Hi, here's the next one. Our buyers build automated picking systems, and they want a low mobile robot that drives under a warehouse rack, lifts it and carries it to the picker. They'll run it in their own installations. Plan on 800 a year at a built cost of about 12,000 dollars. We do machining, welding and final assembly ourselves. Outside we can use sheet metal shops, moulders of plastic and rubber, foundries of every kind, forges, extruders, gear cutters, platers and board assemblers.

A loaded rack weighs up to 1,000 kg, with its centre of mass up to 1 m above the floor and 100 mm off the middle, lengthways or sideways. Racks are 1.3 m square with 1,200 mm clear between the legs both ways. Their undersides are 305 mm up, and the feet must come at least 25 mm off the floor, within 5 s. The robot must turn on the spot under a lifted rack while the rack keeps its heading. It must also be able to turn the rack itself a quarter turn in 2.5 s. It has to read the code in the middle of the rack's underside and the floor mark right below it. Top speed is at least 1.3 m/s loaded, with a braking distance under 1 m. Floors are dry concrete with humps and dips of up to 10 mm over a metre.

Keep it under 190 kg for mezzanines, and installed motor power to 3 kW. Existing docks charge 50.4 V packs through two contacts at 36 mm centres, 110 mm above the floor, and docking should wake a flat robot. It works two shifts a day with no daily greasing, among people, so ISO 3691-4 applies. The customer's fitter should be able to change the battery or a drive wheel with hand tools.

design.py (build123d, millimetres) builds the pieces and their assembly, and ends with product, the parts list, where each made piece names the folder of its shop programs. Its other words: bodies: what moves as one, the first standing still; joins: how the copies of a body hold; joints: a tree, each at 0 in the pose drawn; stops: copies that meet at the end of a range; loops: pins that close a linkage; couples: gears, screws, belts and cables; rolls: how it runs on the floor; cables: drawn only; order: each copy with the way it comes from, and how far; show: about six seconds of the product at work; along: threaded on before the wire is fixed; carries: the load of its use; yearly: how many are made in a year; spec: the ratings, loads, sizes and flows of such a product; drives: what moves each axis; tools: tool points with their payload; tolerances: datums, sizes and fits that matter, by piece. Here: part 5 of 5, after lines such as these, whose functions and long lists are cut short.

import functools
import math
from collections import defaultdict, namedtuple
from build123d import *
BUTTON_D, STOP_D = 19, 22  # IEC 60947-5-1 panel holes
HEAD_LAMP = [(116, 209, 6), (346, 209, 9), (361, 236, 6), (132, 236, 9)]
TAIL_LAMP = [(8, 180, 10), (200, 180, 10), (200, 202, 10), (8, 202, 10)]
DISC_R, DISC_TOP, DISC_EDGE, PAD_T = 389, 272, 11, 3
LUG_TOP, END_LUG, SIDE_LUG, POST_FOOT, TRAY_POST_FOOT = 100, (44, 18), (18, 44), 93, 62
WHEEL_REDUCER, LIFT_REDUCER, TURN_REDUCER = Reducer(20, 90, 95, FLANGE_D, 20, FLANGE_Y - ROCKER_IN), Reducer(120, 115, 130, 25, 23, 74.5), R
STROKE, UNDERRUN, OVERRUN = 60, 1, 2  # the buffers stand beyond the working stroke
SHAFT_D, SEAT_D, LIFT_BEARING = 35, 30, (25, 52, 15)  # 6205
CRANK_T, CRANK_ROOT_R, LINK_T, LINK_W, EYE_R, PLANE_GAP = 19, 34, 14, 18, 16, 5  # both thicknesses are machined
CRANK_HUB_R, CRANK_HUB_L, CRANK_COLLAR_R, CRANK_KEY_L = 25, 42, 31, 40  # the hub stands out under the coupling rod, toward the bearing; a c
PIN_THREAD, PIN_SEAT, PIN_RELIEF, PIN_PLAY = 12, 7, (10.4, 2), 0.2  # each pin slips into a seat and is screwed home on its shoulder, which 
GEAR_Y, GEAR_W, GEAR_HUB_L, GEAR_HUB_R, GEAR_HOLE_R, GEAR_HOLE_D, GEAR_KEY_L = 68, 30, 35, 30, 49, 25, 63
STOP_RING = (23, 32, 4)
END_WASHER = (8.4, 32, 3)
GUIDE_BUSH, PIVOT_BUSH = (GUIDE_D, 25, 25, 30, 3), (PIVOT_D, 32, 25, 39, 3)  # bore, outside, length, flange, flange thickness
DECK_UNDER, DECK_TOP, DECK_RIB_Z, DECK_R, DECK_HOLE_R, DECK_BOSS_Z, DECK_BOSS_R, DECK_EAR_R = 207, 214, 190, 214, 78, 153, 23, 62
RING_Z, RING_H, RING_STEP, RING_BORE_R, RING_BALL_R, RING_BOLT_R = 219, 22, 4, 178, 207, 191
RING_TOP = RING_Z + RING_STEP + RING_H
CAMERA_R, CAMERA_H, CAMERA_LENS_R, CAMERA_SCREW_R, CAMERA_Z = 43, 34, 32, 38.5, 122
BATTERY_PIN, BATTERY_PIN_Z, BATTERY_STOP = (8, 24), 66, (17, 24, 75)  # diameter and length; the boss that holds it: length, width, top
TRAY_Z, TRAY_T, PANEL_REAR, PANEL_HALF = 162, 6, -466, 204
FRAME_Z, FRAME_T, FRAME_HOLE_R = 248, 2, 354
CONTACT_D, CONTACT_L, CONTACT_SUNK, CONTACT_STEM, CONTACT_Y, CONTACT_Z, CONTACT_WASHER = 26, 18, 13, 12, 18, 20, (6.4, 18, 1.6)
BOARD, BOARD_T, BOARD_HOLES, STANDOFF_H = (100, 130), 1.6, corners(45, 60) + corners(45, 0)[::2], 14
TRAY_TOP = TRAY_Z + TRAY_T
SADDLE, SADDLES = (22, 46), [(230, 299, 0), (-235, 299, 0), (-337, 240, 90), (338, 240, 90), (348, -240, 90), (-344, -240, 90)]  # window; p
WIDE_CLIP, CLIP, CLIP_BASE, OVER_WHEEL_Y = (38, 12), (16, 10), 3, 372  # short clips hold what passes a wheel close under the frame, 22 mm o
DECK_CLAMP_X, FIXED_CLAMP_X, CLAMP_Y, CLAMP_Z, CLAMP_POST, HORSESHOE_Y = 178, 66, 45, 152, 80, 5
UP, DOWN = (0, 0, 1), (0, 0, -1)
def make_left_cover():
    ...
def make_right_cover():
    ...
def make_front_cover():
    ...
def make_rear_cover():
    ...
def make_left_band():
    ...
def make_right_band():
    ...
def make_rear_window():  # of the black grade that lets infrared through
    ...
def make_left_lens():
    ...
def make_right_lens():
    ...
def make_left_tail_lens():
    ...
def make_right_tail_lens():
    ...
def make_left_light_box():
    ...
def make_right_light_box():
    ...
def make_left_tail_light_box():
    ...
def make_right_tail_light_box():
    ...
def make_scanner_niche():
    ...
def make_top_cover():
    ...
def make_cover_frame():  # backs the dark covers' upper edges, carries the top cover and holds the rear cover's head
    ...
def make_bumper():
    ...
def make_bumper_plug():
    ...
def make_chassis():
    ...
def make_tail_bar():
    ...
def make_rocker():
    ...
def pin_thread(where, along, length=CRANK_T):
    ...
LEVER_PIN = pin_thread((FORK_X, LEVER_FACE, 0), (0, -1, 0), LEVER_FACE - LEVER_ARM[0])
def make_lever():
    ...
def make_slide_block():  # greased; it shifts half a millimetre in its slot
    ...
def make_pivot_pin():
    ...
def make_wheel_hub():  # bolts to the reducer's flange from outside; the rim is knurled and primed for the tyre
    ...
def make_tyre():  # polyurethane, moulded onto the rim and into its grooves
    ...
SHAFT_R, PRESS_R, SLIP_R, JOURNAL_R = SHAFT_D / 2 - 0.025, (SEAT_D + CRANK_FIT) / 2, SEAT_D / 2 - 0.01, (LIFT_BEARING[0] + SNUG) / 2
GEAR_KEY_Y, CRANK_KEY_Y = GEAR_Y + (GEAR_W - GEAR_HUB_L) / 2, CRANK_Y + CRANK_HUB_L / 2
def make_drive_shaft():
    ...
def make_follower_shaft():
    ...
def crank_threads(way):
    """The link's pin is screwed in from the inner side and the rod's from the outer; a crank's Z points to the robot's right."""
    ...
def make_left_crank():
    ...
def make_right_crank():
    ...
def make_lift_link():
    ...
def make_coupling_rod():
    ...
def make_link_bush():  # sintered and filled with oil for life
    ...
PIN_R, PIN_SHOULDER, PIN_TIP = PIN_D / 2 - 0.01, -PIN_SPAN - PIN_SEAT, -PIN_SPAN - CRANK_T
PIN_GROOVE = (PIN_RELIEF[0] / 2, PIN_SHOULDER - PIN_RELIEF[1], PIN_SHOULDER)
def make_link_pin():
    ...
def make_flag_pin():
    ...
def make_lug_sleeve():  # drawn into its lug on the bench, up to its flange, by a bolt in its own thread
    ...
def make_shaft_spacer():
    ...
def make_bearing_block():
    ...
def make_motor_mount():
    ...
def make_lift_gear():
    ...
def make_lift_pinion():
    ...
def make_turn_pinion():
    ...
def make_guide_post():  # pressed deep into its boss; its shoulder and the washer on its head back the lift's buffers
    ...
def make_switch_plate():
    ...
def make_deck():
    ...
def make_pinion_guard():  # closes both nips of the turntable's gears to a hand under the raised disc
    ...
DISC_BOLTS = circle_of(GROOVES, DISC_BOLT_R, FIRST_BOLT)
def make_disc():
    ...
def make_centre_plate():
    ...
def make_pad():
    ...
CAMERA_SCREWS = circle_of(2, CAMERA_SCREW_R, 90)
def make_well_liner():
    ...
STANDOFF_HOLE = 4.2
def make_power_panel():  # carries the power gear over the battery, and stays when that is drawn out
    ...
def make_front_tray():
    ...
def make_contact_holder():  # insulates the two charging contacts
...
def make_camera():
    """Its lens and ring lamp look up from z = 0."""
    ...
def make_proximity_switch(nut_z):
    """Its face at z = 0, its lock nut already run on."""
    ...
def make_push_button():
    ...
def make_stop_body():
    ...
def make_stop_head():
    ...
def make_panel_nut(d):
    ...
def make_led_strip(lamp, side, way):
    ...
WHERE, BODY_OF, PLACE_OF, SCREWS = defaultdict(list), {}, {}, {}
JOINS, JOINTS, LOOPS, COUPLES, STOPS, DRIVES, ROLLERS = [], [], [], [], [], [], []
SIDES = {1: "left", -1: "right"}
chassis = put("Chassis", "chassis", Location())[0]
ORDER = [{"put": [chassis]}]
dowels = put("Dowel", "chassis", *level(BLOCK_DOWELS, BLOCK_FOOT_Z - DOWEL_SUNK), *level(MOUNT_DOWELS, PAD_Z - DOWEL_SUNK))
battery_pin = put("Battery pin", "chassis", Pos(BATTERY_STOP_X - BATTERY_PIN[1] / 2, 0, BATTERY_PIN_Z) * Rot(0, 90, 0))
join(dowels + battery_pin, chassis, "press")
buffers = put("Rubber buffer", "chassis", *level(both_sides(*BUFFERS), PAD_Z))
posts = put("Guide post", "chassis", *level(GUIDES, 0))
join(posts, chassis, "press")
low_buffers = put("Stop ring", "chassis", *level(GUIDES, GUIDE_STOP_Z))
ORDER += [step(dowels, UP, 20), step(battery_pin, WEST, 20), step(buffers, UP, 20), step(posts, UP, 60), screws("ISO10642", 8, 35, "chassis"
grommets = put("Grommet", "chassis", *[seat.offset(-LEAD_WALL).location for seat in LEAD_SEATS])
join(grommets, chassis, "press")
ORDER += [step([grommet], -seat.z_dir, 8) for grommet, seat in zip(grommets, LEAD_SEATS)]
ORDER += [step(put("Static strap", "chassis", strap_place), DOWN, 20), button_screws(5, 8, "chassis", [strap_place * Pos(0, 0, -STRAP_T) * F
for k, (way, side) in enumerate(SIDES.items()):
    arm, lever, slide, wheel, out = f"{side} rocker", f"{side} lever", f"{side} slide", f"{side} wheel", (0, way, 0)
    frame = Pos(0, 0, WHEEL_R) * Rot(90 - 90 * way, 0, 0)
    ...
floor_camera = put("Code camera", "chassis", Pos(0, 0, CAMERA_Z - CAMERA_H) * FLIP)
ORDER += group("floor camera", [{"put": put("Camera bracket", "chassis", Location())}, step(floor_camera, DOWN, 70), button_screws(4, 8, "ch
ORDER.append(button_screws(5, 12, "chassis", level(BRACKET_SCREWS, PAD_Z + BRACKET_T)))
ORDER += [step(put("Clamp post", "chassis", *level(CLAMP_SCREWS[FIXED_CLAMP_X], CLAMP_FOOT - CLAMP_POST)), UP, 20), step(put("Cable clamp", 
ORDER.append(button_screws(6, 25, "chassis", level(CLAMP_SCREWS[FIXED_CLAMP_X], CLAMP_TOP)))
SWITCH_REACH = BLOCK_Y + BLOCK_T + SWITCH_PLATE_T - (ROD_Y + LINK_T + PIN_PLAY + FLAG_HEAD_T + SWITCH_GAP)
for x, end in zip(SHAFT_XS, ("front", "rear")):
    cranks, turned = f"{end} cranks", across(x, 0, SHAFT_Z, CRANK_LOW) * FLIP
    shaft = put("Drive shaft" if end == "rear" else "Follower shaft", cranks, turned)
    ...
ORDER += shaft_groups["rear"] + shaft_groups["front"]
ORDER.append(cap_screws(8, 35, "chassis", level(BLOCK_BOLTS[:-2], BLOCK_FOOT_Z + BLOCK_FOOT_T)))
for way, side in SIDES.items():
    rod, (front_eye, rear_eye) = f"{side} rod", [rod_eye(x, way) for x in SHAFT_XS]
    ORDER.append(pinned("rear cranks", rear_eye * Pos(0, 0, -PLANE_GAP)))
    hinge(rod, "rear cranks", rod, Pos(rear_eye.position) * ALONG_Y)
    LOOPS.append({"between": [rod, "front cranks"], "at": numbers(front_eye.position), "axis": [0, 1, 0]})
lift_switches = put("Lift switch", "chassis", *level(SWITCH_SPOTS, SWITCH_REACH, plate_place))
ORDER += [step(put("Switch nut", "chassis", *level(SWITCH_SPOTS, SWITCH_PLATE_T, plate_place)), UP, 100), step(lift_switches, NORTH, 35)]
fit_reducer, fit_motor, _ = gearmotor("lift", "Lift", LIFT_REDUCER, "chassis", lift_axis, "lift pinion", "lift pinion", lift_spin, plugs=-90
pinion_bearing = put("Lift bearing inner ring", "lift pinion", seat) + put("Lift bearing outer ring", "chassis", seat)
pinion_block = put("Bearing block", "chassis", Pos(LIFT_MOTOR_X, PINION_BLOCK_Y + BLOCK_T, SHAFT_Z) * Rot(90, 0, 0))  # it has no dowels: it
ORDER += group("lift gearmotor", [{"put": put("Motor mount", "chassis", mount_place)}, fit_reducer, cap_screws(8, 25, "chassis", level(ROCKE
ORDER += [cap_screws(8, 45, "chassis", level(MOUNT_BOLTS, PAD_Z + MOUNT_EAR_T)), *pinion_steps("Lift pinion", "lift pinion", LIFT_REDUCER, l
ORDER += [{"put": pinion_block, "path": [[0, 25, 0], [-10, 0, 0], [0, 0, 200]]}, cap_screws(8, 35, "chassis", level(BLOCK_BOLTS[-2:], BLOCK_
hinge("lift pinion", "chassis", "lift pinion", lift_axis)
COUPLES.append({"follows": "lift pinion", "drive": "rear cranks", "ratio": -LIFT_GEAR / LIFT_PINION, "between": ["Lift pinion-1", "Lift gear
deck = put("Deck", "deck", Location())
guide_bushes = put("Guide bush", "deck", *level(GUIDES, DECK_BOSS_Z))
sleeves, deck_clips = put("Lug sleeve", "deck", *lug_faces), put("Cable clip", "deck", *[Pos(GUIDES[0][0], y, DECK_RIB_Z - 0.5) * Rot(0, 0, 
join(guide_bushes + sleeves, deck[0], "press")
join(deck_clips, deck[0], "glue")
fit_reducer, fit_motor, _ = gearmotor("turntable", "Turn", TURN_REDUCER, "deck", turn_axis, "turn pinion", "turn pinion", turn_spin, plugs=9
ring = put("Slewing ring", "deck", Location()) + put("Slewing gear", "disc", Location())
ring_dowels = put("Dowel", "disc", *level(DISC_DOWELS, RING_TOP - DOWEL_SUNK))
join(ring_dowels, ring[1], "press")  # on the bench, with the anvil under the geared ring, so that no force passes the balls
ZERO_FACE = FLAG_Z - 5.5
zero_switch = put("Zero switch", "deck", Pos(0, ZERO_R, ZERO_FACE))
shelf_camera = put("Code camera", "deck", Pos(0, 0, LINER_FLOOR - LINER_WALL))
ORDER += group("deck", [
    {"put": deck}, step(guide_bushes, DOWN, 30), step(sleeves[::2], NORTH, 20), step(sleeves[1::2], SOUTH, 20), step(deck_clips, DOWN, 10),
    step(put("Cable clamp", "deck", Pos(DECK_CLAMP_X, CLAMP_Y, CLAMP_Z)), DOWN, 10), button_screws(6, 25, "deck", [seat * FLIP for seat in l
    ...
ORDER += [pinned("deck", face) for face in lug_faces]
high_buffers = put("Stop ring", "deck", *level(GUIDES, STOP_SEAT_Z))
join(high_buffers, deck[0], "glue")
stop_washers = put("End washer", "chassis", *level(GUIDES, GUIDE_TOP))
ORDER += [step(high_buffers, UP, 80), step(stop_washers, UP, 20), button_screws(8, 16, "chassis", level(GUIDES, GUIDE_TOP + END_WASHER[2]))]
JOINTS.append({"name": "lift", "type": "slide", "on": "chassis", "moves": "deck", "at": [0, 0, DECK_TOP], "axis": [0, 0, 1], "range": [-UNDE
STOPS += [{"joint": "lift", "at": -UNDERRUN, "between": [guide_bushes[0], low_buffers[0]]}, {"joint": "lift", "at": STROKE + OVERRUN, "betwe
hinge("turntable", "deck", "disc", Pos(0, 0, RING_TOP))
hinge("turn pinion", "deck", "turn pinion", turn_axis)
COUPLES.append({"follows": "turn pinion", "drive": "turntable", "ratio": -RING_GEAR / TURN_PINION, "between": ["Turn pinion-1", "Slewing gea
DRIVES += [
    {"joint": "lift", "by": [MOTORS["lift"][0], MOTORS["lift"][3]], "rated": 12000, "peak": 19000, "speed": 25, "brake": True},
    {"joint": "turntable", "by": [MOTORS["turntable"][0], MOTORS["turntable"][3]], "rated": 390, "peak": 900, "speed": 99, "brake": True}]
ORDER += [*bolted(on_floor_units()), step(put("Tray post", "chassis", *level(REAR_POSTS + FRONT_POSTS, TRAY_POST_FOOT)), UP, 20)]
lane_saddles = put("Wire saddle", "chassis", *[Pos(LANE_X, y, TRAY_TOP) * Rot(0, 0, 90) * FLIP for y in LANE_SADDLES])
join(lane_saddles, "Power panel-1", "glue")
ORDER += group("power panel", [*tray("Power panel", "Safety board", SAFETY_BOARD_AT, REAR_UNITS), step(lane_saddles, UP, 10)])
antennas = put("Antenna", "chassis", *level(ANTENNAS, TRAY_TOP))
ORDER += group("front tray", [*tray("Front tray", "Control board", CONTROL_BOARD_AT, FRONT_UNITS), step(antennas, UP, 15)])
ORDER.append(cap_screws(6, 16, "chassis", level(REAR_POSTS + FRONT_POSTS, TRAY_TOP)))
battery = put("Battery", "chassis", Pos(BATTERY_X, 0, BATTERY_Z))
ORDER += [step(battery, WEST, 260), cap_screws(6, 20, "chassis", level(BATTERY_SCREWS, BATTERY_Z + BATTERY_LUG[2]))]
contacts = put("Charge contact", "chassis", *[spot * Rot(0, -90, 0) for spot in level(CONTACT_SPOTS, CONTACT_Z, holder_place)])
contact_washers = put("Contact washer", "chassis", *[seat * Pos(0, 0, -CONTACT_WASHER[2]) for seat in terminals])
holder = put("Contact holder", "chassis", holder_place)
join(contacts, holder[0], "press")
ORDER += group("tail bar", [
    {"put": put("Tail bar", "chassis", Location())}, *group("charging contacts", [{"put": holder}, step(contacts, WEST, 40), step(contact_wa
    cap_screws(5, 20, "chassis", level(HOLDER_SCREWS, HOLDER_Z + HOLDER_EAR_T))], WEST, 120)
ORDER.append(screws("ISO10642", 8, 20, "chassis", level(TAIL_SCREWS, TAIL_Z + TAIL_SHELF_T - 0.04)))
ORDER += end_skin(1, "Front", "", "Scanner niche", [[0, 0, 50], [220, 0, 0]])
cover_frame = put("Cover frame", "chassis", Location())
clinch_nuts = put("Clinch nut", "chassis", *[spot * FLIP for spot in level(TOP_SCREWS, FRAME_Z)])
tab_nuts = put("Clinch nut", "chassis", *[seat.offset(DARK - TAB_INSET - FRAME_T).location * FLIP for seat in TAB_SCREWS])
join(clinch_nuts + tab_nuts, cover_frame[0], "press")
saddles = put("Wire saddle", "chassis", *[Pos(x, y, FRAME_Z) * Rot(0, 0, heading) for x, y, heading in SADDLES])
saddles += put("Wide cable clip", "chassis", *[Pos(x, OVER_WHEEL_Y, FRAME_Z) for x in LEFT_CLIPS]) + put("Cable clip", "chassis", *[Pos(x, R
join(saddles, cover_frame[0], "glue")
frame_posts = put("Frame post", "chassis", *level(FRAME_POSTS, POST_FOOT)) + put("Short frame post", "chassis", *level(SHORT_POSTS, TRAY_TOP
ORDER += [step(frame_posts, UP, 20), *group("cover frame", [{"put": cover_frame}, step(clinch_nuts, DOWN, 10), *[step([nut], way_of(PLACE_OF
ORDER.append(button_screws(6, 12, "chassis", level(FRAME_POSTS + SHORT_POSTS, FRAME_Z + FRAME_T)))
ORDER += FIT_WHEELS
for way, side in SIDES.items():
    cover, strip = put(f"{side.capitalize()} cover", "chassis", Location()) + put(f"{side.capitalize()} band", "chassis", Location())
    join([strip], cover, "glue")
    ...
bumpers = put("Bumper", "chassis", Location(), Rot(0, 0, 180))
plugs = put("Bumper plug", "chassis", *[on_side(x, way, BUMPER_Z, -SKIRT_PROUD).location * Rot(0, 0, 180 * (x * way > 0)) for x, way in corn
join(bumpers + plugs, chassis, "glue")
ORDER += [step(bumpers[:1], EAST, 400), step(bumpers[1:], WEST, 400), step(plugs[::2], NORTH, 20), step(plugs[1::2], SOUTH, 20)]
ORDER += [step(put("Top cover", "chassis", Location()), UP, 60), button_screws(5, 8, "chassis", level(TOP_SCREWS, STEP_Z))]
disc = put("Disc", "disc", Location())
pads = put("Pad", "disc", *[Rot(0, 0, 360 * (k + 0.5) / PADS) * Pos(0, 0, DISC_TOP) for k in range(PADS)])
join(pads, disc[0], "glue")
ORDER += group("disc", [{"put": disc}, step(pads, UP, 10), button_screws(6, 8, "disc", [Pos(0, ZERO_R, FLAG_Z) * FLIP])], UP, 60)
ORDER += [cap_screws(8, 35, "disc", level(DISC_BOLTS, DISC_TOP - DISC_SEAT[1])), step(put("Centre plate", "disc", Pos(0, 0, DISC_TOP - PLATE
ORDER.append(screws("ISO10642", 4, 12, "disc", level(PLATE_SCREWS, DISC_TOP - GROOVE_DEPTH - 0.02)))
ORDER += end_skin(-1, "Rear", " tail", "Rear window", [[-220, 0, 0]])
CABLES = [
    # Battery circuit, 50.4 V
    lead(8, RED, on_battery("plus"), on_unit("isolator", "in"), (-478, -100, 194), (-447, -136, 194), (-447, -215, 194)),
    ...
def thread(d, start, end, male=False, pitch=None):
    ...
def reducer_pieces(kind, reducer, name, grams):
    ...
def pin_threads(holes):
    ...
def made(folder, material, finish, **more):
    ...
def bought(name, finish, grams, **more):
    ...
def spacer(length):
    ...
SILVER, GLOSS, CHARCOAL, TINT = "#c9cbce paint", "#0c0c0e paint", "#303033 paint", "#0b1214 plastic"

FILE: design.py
# The foundry solution treats and ages the castings to T6, which is no step of their routes
# 42CrMo4 is bought quenched and tempered; the forge does the same to the cranks, to 30 HRC, before they are cut, which is no step of their route
A356, ALLOY, SHEET, S355, CRMO, CASE = "aluminium A356", "aluminium 6061-T6", "aluminium 5052-H32", "structural steel S355", "alloy steel 42CrMo4", "case-hardening steel 16MnCr5"
MOTOR = "servo motor 48 V 750 W, 2.39 N m at 3000 rpm, 80 mm frame, with 24 V holding brake and absolute encoder with safety-rated sine and cosine tracks"
CASTER = "twin-wheel swivel castor 75 mm, 500 kg, polyurethane"
RING = "four-point ball slewing ring bearing, sealed, 414 ball circle, 160 teeth module 3, induction hardened"
STOP = "emergency stop switch 22 mm, two NC contacts, 24 V"
SWITCH = "inductive proximity switch M12 x 1, 4 mm range, 24 V, with lock nut"
CONTACTOR = "DC contactor 48 V 150 A, coil 24 V 2 W"
LED = "flexible COB LED strip 24 V 3 W, self-adhesive"
PIN_THREADS = [thread(PIN_THREAD, (0, 0, PIN_GROOVE[1]), (0, 0, PIN_TIP), True)]
SCREW_FINISHES = {"Sunk screw M4x12": "blackened steel", "Cap screw M8x35": "blackened steel", "Button screw M5x12": "stainless steel", "Button screw M4x8": "stainless steel"}

PIECES = {
    "Chassis": made("chassis", A356, SILVER),
    "Tail bar": made("tail_bar", A356, SILVER),
    "Rocker": made("rocker", A356, "aluminium"),
    "Lever": made("lever", "ductile iron", "dark grey paint", threads=pin_threads([LEVER_PIN])),
    "Slide block": made("slide_block", "phosphor bronze", "bronze"),
    "Pivot pin": made("pivot_pin", CRMO, "blackened steel"),
    "Wheel hub": made("wheel_hub", A356, "aluminium"),
    "Tyre": made("tyre", "TPU", "#dba23c plastic"),
    "Drive shaft": made("drive_shaft", CRMO, "blackened steel"),
    "Follower shaft": made("follower_shaft", CRMO, "blackened steel"),
    **{f"{side.capitalize()} crank": made(f"{side}_crank", CRMO, "blackened steel", threads=pin_threads(crank_threads(way))) for way, side in SIDES.items()},
    "Lift link": made("lift_link", S355, "zinc steel"),
    "Coupling rod": made("coupling_rod", S355, "zinc steel"),
    "Link bush": made("link_bush", "sintered bronze", "bronze"),
    "Link pin": made("link_pin", CASE, "steel", threads=PIN_THREADS),
    "Lug sleeve": made("lug_sleeve", CRMO, "blackened steel", threads=pin_threads([pin_thread((0, 0, 0), DOWN)])),
    "Shaft spacer": made("shaft_spacer", ALLOY, "aluminium"),
    "Bearing block": made("bearing_block", ALLOY, "aluminium"),
    "Motor mount": made("motor_mount", ALLOY, "aluminium"),
    "Lift gear": made("lift_gear", CASE, "steel"),
    "Lift pinion": made("lift_pinion", CASE, "steel"),
    "Turn pinion": made("turn_pinion", CASE, "steel"),
    "Guide post": made("guide_post", "steel C45", "steel"),
    "Switch plate": made("switch_plate", SHEET, "aluminium"),
    "Deck": made("deck", A356, "aluminium"),
    "Pinion guard": made("pinion_guard", "ABS", "#151517 plastic"),
    "Disc": made("disc", A356, CHARCOAL),
    "Centre plate": made("centre_plate", SHEET, CHARCOAL),
    "Pad": made("pad", "rubber NBR", "#2a2a2d rubber"),
    "Well liner": made("well_liner", "ABS", "#151517 plastic"),
    "Power panel": made("power_panel", SHEET, "aluminium"),
    "Front tray": made("front_tray", SHEET, "aluminium"),
    "Camera bracket": made("camera_bracket", SHEET, "aluminium"),
    "Contact holder": made("contact_holder", "acetal (POM)", "black plastic"),
    "Charge contact": made("charge_contact", "copper", "silver"),
    "Safety board": made("safety_board", "FR4", "green"),
    "Control board": made("control_board", "FR4", "green"),
    "Cover frame": made("cover_frame", SHEET, "aluminium"),
    "Top cover": made("top_cover", "ABS", SILVER),
    "Left cover": made("left_cover", "ABS", SILVER),
    "Right cover": made("right_cover", "ABS", SILVER),
    "Front cover": made("front_cover", "ABS", GLOSS),
    "Rear cover": made("rear_cover", "ABS", GLOSS),
    "Left band": made("left_band", "PC", TINT),
    "Right band": made("right_band", "PC", TINT),
    "Rear window": made("rear_window", "PC", TINT),
    "Scanner niche": made("scanner_niche", "ABS", "#151517 plastic"),
    "Left lens": made("left_lens", "PC", "#dcdaff plastic"),
    "Right lens": made("right_lens", "PC", "#dcdaff plastic"),
    "Left tail lens": made("left_tail_lens", "PC", "#f2a0aa plastic"),
    "Right tail lens": made("right_tail_lens", "PC", "#f2a0aa plastic"),
    **{f"{side}{lamp} light box": made(f"{side}{lamp} light box".lower().replace(" ", "_"), "ABS", "white plastic") for lamp in ("", " tail") for side in ("Left", "Right")},
    "Flag pin": made("flag_pin", CASE, "steel", threads=PIN_THREADS),
    "Motor stator": bought(MOTOR, "black paint", 1850),
    "Motor brake": bought(MOTOR, "dark grey paint", 600),
    "Motor encoder": bought(MOTOR, "black plastic", 100),
    "Motor rotor": bought(MOTOR, "steel", 750),
    **reducer_pieces("Wheel", WHEEL_REDUCER, "planetary wheel reducer 20:1, size 90, 120 N m, output flange 63 with 8 x M6 on taper roller bearings for 6 kN of wheel load, lip seal", (2400, 200, 1600)),
    **reducer_pieces("Lift", LIFT_REDUCER, "planetary reducer 120:1, size 115, 230 N m, long shaft, lip seal", (4200, 200, 2800)),
    **reducer_pieces("Turn", TURN_REDUCER, "right-angle planetary reducer 25:1, size 90, 110 N m, lip seal", (3500, 300, 1100)),
    "Slewing ring": bought(RING, "steel", 6100),
    "Slewing gear": bought(RING, "blackened steel", 7600, threads=[thread(8, (x, y, RING_TOP), (x, y, RING_TOP - RING_H)) for x, y in DISC_BOLTS]),
    "Caster plate": bought(CASTER, "zinc steel", 520),
    "Caster fork": bought(CASTER, "zinc steel", 380),
    "Caster wheel": bought(CASTER, "#b5482a plastic", 650),
    "Lift bearing inner ring": {"bought": "BEARING 6205"},  # sealed
    "Lift bearing outer ring": {"bought": "BEARING 6205"},
    "Pivot bush": bought("flanged sintered bronze bush 25 x 32 x 25", "bronze", 62, material="sintered bronze"),
    "Guide bush": bought("flanged sintered bronze bush 20 x 25 x 25", "bronze", 35, material="sintered bronze"),
    "Rubber buffer": bought("rubber buffer 18 x 10 with M6 stud", "black rubber", 6, material="rubber NR", threads=[thread(6, (0, 0, 0), (0, 0, -10), True)]),
    "Stop ring": bought("polyurethane buffer ring 23 x 32 x 4, 92 Shore A", "#dba23c plastic", 2, material="TPU"),
    "Static strap": bought("antistatic strap, conductive rubber 20 x 2", "black rubber", 5, material="rubber NBR"),
    "Gear key": bought("parallel key DIN 6885 B 10 x 8 x 63, 42CrMo4 quenched and tempered", "steel", 40),
    "Crank key": bought("parallel key DIN 6885 B 8 x 7 x 40, 42CrMo4 quenched and tempered", "steel", 18),
    "End washer": bought("hardened washer 8.4 x 32 x 3, 300 HV", "zinc steel", 18),
    "Contact washer": bought("large washer ISO 7093 6.4 x 18 x 1.6, brass", "brass", 3),
    "Dowel": {"bought": "ISO2338 6x16"},
    "Battery pin": {"bought": "ISO2338 8x24"},
    "Set screw": {"bought": "ISO4026 M6x10"},
    "Caster nut": {"bought": "ISO4032 M8"},
    "Switch nut": {"bought": "ISO4035 M12x1"},
    "Grommet": bought("push-in cable grommet for a 9 mm hole", "black rubber", 1, material="rubber EPDM"),
    "Wire saddle": bought("wire saddle 22 x 46 with latch, self-adhesive, nylon", "white plastic", 4),
    "Wide cable clip": bought("flat cable clip 38 x 12 with latch, self-adhesive, nylon", "white plastic", 3),
    "Cable clip": bought("cable clip 16 x 10 with latch, self-adhesive, nylon", "white plastic", 2),
    "Cable clamp": bought("split strain-relief clamp with rubber inserts for four cables of 3.5 to 8 mm, glass-filled nylon", "black plastic", 22),
    "Clinch nut": {"bought": "CLINCH M5"},
    "Standoff": {"bought": "STANDOFF M3x14"},
    "Tray post": spacer(TRAY_Z - TRAY_POST_FOOT),
    "Frame post": spacer(FRAME_Z - POST_FOOT),
    "Short frame post": spacer(FRAME_Z - TRAY_TOP),
    "Clamp post": spacer(CLAMP_POST),
    "Battery": bought("lithium-ion battery pack 50.4 V 39 Ah with protection board (BMS), its on-off input, thermistors, and keyed plugs", "#2f4f7f paint", 14000),
    "Servo drive": bought("dual-axis servo drive 48 V, 2 x 20 A, 60 A peak, CAN, two-channel safe torque off, two quick-stop inputs, a brake output with a supply of its own for each axis, release input and sine-cosine loop-through for axis a, precharge", "#3a3d42 paint", 900),
    "Computer": bought("fanless navigation computer 24 V 25 W", "#3a3d42 paint", 1100),
    "Converter": bought("DC-DC converter 48 V to 24 V, 240 W, two inputs decoupled by diodes, short-circuit proof", "aluminium", 280),
    "Safety controller": bought("safety controller PL e, 24 V 5 W, with two sine-cosine inputs for safe speed, direction and stop ramp, five two-channel inputs, reset and feedback inputs, instant, delayed and field-select outputs", "#e2b714 plastic", 380),
    "Front scanner": bought("safety laser scanner PL d, 80 x 80 x 95, 3 m protective field, field sets chosen by two antivalent input pairs, two OSSD outputs, 25 m measuring range, 270 degrees, 24 V 5 W, with foot plate", "black plastic", 750),
    "Rear scanner": bought("navigation laser scanner 25 m, 270 degrees, 24 V 4 W, with foot plate", "black plastic", 270),
    "Isolator": bought("battery isolator switch 48 V 150 A, with a flush knob that locks by key", "black plastic", 170),
    "Fuse": bought("fuse block with an 80 A bolt-down fuse and two 10 A blade fuses, all for 80 V DC", "black plastic", 80),
    "Charge contactor": bought(CONTACTOR, "black plastic", 260),
    "Main contactor": bought(CONTACTOR, "black plastic", 260),
    "Minus bar": bought("terminal block 150 A, five ways", "blue plastic", 110),
    "Radio": bought("Wi-Fi client 24 V 5 W", "#3a3d42 paint", 160),
    "Speaker": bought("loudspeaker 8 ohm 3 W", "black plastic", 70),
    "Antenna": bought("Wi-Fi stud antenna M6", "black plastic", 15, threads=[thread(6, (0, 0, 0), (0, 0, -7), True)]),
    "Code camera": bought("code-reading camera with ring lamp, 24 V 4 W", "#d8dadc paint", 170, threads=[thread(4, (x, y, 0), (x, y, -9)) for x, y in CAMERA_SCREWS] + [thread(4, (x, y, -CAMERA_H), (x, y, 9 - CAMERA_H)) for x, y in BRACKET_CAMERA_SCREWS]),
    "Lift switch": bought(SWITCH, "nickel", 28, threads=[thread(12, (0, 0, -SWITCH_REACH), (0, 0, 0), True)]),
    "Zero switch": bought(SWITCH, "nickel", 28, threads=[thread(12, (0, 0, DECK_UNDER - ZERO_FACE), (0, 0, 0), True)]),
    "Push button": bought("stainless push button switch 19 mm, 24 V", "stainless steel", 18, threads=[thread(BUTTON_D, (0, 0, 0), (0, 0, -14), True, 1)]),
    "Power button": bought("stainless latching push button switch 19 mm, two poles, 60 V", "stainless steel", 20, threads=[thread(BUTTON_D, (0, 0, 0), (0, 0, -14), True, 1)]),
    "Stop button": bought(STOP, "#6b6430 plastic", 35, threads=[thread(STOP_D, (0, 0, 0), (0, 0, -16), True, 1)]),
    "Stop mushroom": bought(STOP, "#e3122d plastic", 10),
    **{f"Panel nut M{d}": bought(f"panel nut M{d} x 1", "nickel", 6, threads=[thread(d, (0, 0, 0), (0, 0, 4), pitch=1)]) for d in (BUTTON_D, STOP_D)},
    **{f"{side}{lamp} LED strip": bought(LED, "white plastic", 8) for side in ("Left", "Right") for lamp in ("", " tail")},
    "Bumper": bought("pressure-sensitive safety edge switch 14 x 9 with 8k2 end resistor, self-adhesive, 24 V", "black rubber", 170, material="rubber EPDM"),
    "Bumper plug": bought("safety edge end plug, self-adhesive", "black plastic", 5),
    **{piece: {"bought": f"{standard} M{d}x{length}", **({"finish": SCREW_FINISHES[piece]} if piece in SCREW_FINISHES else {})} for piece, (standard, d, length) in SCREWS.items()},
}

def copies(piece, shape):
    return [place * shape for place in WHERE[piece]]


if __name__ == "__main__":
    assembly = Compound(children=[
        *copies("Chassis", make_chassis()),  # Chassis
        *copies("Tail bar", make_tail_bar()),  # Tail bar
        *copies("Rocker", make_rocker()),  # Rocker
        *copies("Lever", make_lever()),  # Lever
        *copies("Slide block", make_slide_block()),  # Slide block
        *copies("Pivot pin", make_pivot_pin()),  # Pivot pin
        *copies("Wheel hub", make_wheel_hub()),  # Wheel hub
        *copies("Tyre", make_tyre()),  # Tyre
        *copies("Drive shaft", make_drive_shaft()),  # Drive shaft
        *copies("Follower shaft", make_follower_shaft()),  # Follower shaft
        *copies("Left crank", make_left_crank()),  # Left crank
        *copies("Right crank", make_right_crank()),  # Right crank
        *copies("Lift link", make_lift_link()),  # Lift link
        *copies("Coupling rod", make_coupling_rod()),  # Coupling rod
        *copies("Link bush", make_link_bush()),  # Link bush
        *copies("Link pin", make_link_pin()),  # Link pin
        *copies("Flag pin", make_flag_pin()),  # Flag pin
        *copies("Lug sleeve", make_lug_sleeve()),  # Lug sleeve
        *copies("Shaft spacer", make_shaft_spacer()),  # Shaft spacer
        *copies("Bearing block", make_bearing_block()),  # Bearing block
        *copies("Motor mount", make_motor_mount()),  # Motor mount
        *copies("Lift gear", make_lift_gear()),  # Lift gear
        *copies("Lift pinion", make_lift_pinion()),  # Lift pinion
        *copies("Turn pinion", make_turn_pinion()),  # Turn pinion
        *copies("Guide post", make_guide_post()),  # Guide post
        *copies("Switch plate", make_switch_plate()),  # Switch plate
        *copies("Deck", make_deck()),  # Deck
        *copies("Pinion guard", make_pinion_guard()),  # Pinion guard
        *copies("Disc", make_disc()),  # Disc
        *copies("Centre plate", make_centre_plate()),  # Centre plate
        *copies("Pad", make_pad()),  # Pad
        *copies("Well liner", make_well_liner()),  # Well liner
        *copies("Power panel", make_power_panel()),  # Power panel
        *copies("Front tray", make_front_tray()),  # Front tray
        *copies("Camera bracket", make_camera_bracket()),  # Camera bracket
        *copies("Contact holder", make_contact_holder()),  # Contact holder
        *copies("Charge contact", make_charge_contact()),  # Charge contact
        *copies("Safety board", make_safety_board()),  # Safety board
        *copies("Control board", make_control_board()),  # Control board
        *copies("Cover frame", make_cover_frame()),  # Cover frame
        *copies("Top cover", make_top_cover()),  # Top cover
        *copies("Left cover", make_left_cover()),  # Left cover
        *copies("Right cover", make_right_cover()),  # Right cover
        *copies("Front cover", make_front_cover()),  # Front cover
        *copies("Rear cover", make_rear_cover()),  # Rear cover
        *copies("Left band", make_left_band()),  # Left band
        *copies("Right band", make_right_band()),  # Right band
        *copies("Rear window", make_rear_window()),  # Rear window
        *copies("Scanner niche", make_scanner_niche()),  # Scanner niche
        *copies("Left lens", make_left_lens()),  # Left lens
        *copies("Right lens", make_right_lens()),  # Right lens
        *copies("Left tail lens", make_left_tail_lens()),  # Left tail lens
        *copies("Right tail lens", make_right_tail_lens()),  # Right tail lens
        *copies("Left light box", make_left_light_box()),  # Left light box
        *copies("Right light box", make_right_light_box()),  # Right light box
        *copies("Left tail light box", make_left_tail_light_box()),  # Left tail light box
        *copies("Right tail light box", make_right_tail_light_box()),  # Right tail light box
        *copies("Motor stator", make_motor_stator()),  # Motor stator
        *copies("Motor brake", make_motor_brake()),  # Motor brake
        *copies("Motor encoder", make_motor_encoder()),  # Motor encoder
        *copies("Motor rotor", make_motor_rotor()),  # Motor rotor
        *copies("Wheel reducer", make_reducer_case(WHEEL_REDUCER)),  # Wheel reducer
        *copies("Wheel reducer input", make_reducer_input(WHEEL_REDUCER)),  # Wheel reducer input
        *copies("Wheel reducer output", make_reducer_output(WHEEL_REDUCER)),  # Wheel reducer output
        *copies("Lift reducer", make_reducer_case(LIFT_REDUCER)),  # Lift reducer
        *copies("Lift reducer input", make_reducer_input(LIFT_REDUCER)),  # Lift reducer input
        *copies("Lift reducer output", make_reducer_output(LIFT_REDUCER)),  # Lift reducer output
        *copies("Turn reducer", make_reducer_case(TURN_REDUCER)),  # Turn reducer
        *copies("Turn reducer input", make_reducer_input(TURN_REDUCER)),  # Turn reducer input
        *copies("Turn reducer output", make_reducer_output(TURN_REDUCER)),  # Turn reducer output
        *copies("Slewing ring", make_inner_ring()),  # Slewing ring
        *copies("Slewing gear", make_geared_ring()),  # Slewing gear
        *copies("Caster plate", make_caster_plate()),  # Caster plate
        *copies("Caster fork", make_caster_fork()),  # Caster fork
        *copies("Caster wheel", make_caster_wheel()),  # Caster wheel
        *copies("Lift bearing inner ring", make_bearing_ring(LIFT_BEARING, False)),  # Lift bearing inner ring
        *copies("Lift bearing outer ring", make_bearing_ring(LIFT_BEARING, True)),  # Lift bearing outer ring
        *copies("Pivot bush", make_flanged_bush(*PIVOT_BUSH)),  # Pivot bush
        *copies("Guide bush", make_flanged_bush(*GUIDE_BUSH)),  # Guide bush
        *copies("Rubber buffer", make_buffer()),  # Rubber buffer
        *copies("Static strap", make_static_strap()),  # Static strap
        *copies("Gear key", make_key(SHAFT_D, GEAR_KEY_L)),  # Gear key
        *copies("Crank key", make_key(SEAT_D, CRANK_KEY_L)),  # Crank key
        *copies("End washer", make_ring(*END_WASHER)),  # End washer
        *copies("Stop ring", make_ring(*STOP_RING)),  # Stop ring
        *copies("Contact washer", make_ring(*CONTACT_WASHER)),  # Contact washer
        *copies("Dowel", make_dowel()),  # Dowel
        *copies("Battery pin", make_dowel(*BATTERY_PIN)),  # Battery pin
        *copies("Set screw", make_set_screw()),  # Set screw
        *copies("Caster nut", make_nut(*CASTER_NUT)),  # Caster nut
        *copies("Switch nut", make_nut(18, 12, 6)),  # Switch nut
        *copies("Grommet", make_grommet()),  # Grommet
        *copies("Wire saddle", make_wire_saddle(SADDLE)),  # Wire saddle
        *copies("Wide cable clip", make_wire_saddle(WIDE_CLIP)),  # Wide cable clip
        *copies("Cable clip", make_wire_saddle(CLIP)),  # Cable clip
        *copies("Cable clamp", make_cable_clamp()),  # Cable clamp
        *copies("Clinch nut", make_clinch_nut()),  # Clinch nut
        *copies("Standoff", make_ring(3, STANDOFF_HOLE, STANDOFF_H)),  # Standoff
        *copies("Tray post", make_hex_spacer(TRAY_Z - TRAY_POST_FOOT)),  # Tray post
        *copies("Frame post", make_hex_spacer(FRAME_Z - POST_FOOT)),  # Frame post
        *copies("Short frame post", make_hex_spacer(FRAME_Z - TRAY_TOP)),  # Short frame post
        *copies("Clamp post", make_hex_spacer(CLAMP_POST)),  # Clamp post
        *copies("Battery", make_battery()),  # Battery
        *copies("Servo drive", make_servo_drive()),  # Servo drive
        *copies("Computer", make_computer()),  # Computer
        *copies("Converter", make_converter()),  # Converter
        *copies("Safety controller", make_safety_controller()),  # Safety controller
        *copies("Front scanner", make_front_scanner()),  # Front scanner
        *copies("Rear scanner", make_rear_scanner()),  # Rear scanner
        *copies("Isolator", make_isolator()),  # Isolator
        *copies("Fuse", make_fuse()),  # Fuse
        *copies("Charge contactor", make_contactor("charge contactor")),  # Charge contactor
        *copies("Main contactor", make_contactor("main contactor")),  # Main contactor
        *copies("Minus bar", make_minus_bar()),  # Minus bar
        *copies("Radio", make_radio()),  # Radio
        *copies("Speaker", make_speaker()),  # Speaker
        *copies("Antenna", make_antenna()),  # Antenna
        *copies("Code camera", make_camera()),  # Code camera
        *copies("Lift switch", make_proximity_switch(-SWITCH_REACH)),  # Lift switch
        *copies("Zero switch", make_proximity_switch(DECK_UNDER - ZERO_FACE)),  # Zero switch
        *copies("Push button", make_push_button()),  # Push button
        *copies("Power button", make_push_button()),  # Power button
        *copies("Stop button", make_stop_body()),  # Stop button
        *copies("Stop mushroom", make_stop_head()),  # Stop mushroom
        *copies("Panel nut M19", make_panel_nut(BUTTON_D)),  # Panel nut M19
        *copies("Panel nut M22", make_panel_nut(STOP_D)),  # Panel nut M22
        *copies("Left LED strip", make_led_strip(HEAD_LAMP, 1, 1)),  # Left LED strip
        *copies("Left tail LED strip", make_led_strip(TAIL_LAMP, 1, -1)),  # Left tail LED strip
        *copies("Right LED strip", make_led_strip(HEAD_LAMP, -1, 1)),  # Right LED strip
        *copies("Right tail LED strip", make_led_strip(TAIL_LAMP, -1, -1)),  # Right tail LED strip
        *copies("Bumper", make_bumper()),  # Bumper
        *copies("Bumper plug", make_bumper_plug()),  # Bumper plug
        *copies("Sunk screw M8x35", make_screw("ISO10642", 8, 35)),  # Sunk screw M8x35
        *copies("Sunk screw M8x20", make_screw("ISO10642", 8, 20)),  # Sunk screw M8x20
        *copies("Button screw M5x8", make_screw("ISO7380", 5, 8)),  # Button screw M5x8
        *copies("Cap screw M8x25", make_screw("ISO4762", 8, 25)),  # Cap screw M8x25
        *copies("Cap screw M5x20", make_screw("ISO4762", 5, 20)),  # Cap screw M5x20
        *copies("Cap screw M8x40", make_screw("ISO4762", 8, 40)),  # Cap screw M8x40
        *copies("Cap screw M6x20", make_screw("ISO4762", 6, 20)),  # Cap screw M6x20
        *copies("Cap screw M8x30", make_screw("ISO4762", 8, 30)),  # Cap screw M8x30
        *copies("Cap screw M10x45", make_screw("ISO4762", 10, 45)),  # Cap screw M10x45
        *copies("Button screw M4x8", make_screw("ISO7380", 4, 8)),  # Button screw M4x8
        *copies("Button screw M5x12", make_screw("ISO7380", 5, 12)),  # Button screw M5x12
        *copies("Cap screw M8x35", make_screw("ISO4762", 8, 35)),  # Cap screw M8x35
        *copies("Cap screw M8x45", make_screw("ISO4762", 8, 45)),  # Cap screw M8x45
        *copies("Button screw M8x16", make_screw("ISO7380", 8, 16)),  # Button screw M8x16
        *copies("Cap screw M4x12", make_screw("ISO4762", 4, 12)),  # Cap screw M4x12
        *copies("Cap screw M5x16", make_screw("ISO4762", 5, 16)),  # Cap screw M5x16
        *copies("Cap screw M6x12", make_screw("ISO4762", 6, 12)),  # Cap screw M6x12
        *copies("Button screw M3x6", make_screw("ISO7380", 3, 6)),  # Button screw M3x6
        *copies("Cap screw M5x10", make_screw("ISO4762", 5, 10)),  # Cap screw M5x10
        *copies("Cap screw M4x10", make_screw("ISO4762", 4, 10)),  # Cap screw M4x10
        *copies("Cap screw M6x16", make_screw("ISO4762", 6, 16)),  # Cap screw M6x16
        *copies("Button screw M6x12", make_screw("ISO7380", 6, 12)),  # Button screw M6x12
        *copies("Button screw M6x25", make_screw("ISO7380", 6, 25)),  # Button screw M6x25
        *copies("Button screw M6x8", make_screw("ISO7380", 6, 8)),  # Button screw M6x8
        *copies("Sunk screw M4x12", make_screw("ISO10642", 4, 12)),  # Sunk screw M4x12
    ])

product = {
    "name": "Shelf-lifting warehouse robot, 1000 kg",
    "yearly": 800,
    "pieces": PIECES,
    "bodies": {body: [name for name in BODY_OF if BODY_OF[name] == body] for body in dict.fromkeys(BODY_OF.values())},
    "joins": JOINS,
    "tolerances": {
        **{shaft: {"features": [{"at": [-PRESS_R, 0, way * CRANK_KEY_Y], "size": "h6", "ra": 0.8} for way in SIDES]} for shaft in ("Drive shaft", "Follower shaft")},
        **{f"{side.capitalize()} crank": {"features": [{"at": [-SEAT_D / 2, 0, CRANK_T / 2], "size": "H7"}]} for side in SIDES.values()}},
    "joints": JOINTS,
    "loops": LOOPS,
    "couples": COUPLES,
    "stops": STOPS,
    # Rated: 2.39 N m through 20:1 at a wheel and 182:1 at the disc; at the lift the reducer's 230 N m through 2.5:1, on the crank's longest lever of 45 mm
    "drives": DRIVES,
    "rolls": {"along": [1, 0, 0], "wheels": ROLLERS},
    "tools": [{"on": "Disc-1", "at": [0, 0, DISC_TOP + PAD_T], "payload_kg": 1000}],
    "carries": [{"on": pads, "newtons": 9810}],
    # Supply rails
    #   50.4 V, 80 A: battery, isolator, 80 A fuse, main contactor, both drives (16 mm2, 10 mm2 to each drive); the charge contactor keeps the contacts dead until docked
    #   50.4 V, 10 A: two fused feeds to the converter (1.5 mm2), from the battery and from the contacts, so that a dock or a rescue pack wakes a flat robot
    #   24 V, 10 A: converter, safety board, fused trunk to the control board; 2 A of it go to the computer, 1.7 A to the four brakes
    #   5 V, 0.5 A and 3.3 V, 0.2 A: made on the control board
    # The power button switches the battery's output at its protection board, and its second pole tells the control board; the isolator locks the pack out
    # Left drive: left wheel (a) and turntable (b). Right drive: right wheel (a) and lift (b). Each channel gives 20 A, 60 A peak, and a brake output;
    #   an orange lead takes phases and brake pair to the motor, a green one reads its encoder; CAN comes from the control board
    # Safety controller: both stop buttons, both bumpers, the front scanner's field, and both wheels' speed and direction, from the encoders' sine and cosine through the drives
    #   By that speed it selects the scanner's field: 1.3 m up to 1.35 m/s, 0.6 m up to 0.8 m/s, 0.2 m up to 0.3 m/s and for turning on the spot; the two short ones pass between a shelf's legs
    #   The drives hold the wheels to 1.3 m/s, and over 1.35 m/s it trips
    #   Backing over 0.07 m/s trips it too: from that speed the robot stops in 5 mm, within the rear bumper's 9. The rear scanner only navigates
    #   A trip drops both HALT lines at once, and the motors brake at 1.0 m/s2, in 0.85 m from 1.3 m/s. At standstill, after 1.4 s at the latest, or as soon as a wheel
    #   falls behind that ramp, it drops both channels of safe torque off and the safety board's relays. A stop button or bumper latches until rear key 2 resets it
    # Safety board: two force-guided relays in series feed the main contactor and all four brakes. Their rest contacts report back and feed rear key 1, which powers and frees
    #   the wheels' brakes alone; it also feeds the charge contactor and the tail lamps, and passes on rear keys 3 and 4 and the battery's CAN
    # Control board: the two lift switches, the zero switch, the two front keys and the inertial sensor; it switches the main contactor's return, the charge contactor and all lamps
    # Computer: both scanners, both cameras and the radio (power over Ethernet), and the speaker
    "cables": CABLES,
    "order": ORDER,
    "show": [
        {"light": True, "move": {"roll": 500}, "seconds": 1.5},
        {"move": {"lift": STROKE}, "seconds": 1.5},
        {"move": {"turntable": 90}, "seconds": 1.5},
        {"move": {"roll": 0}, "seconds": 1.5},
        {"move": {"lift": 0}, "seconds": 1.5}],
    "spec": {"size": [1090, 830, 275], "grams": 164000, "volts": 50.4, "watts": 3000},
}
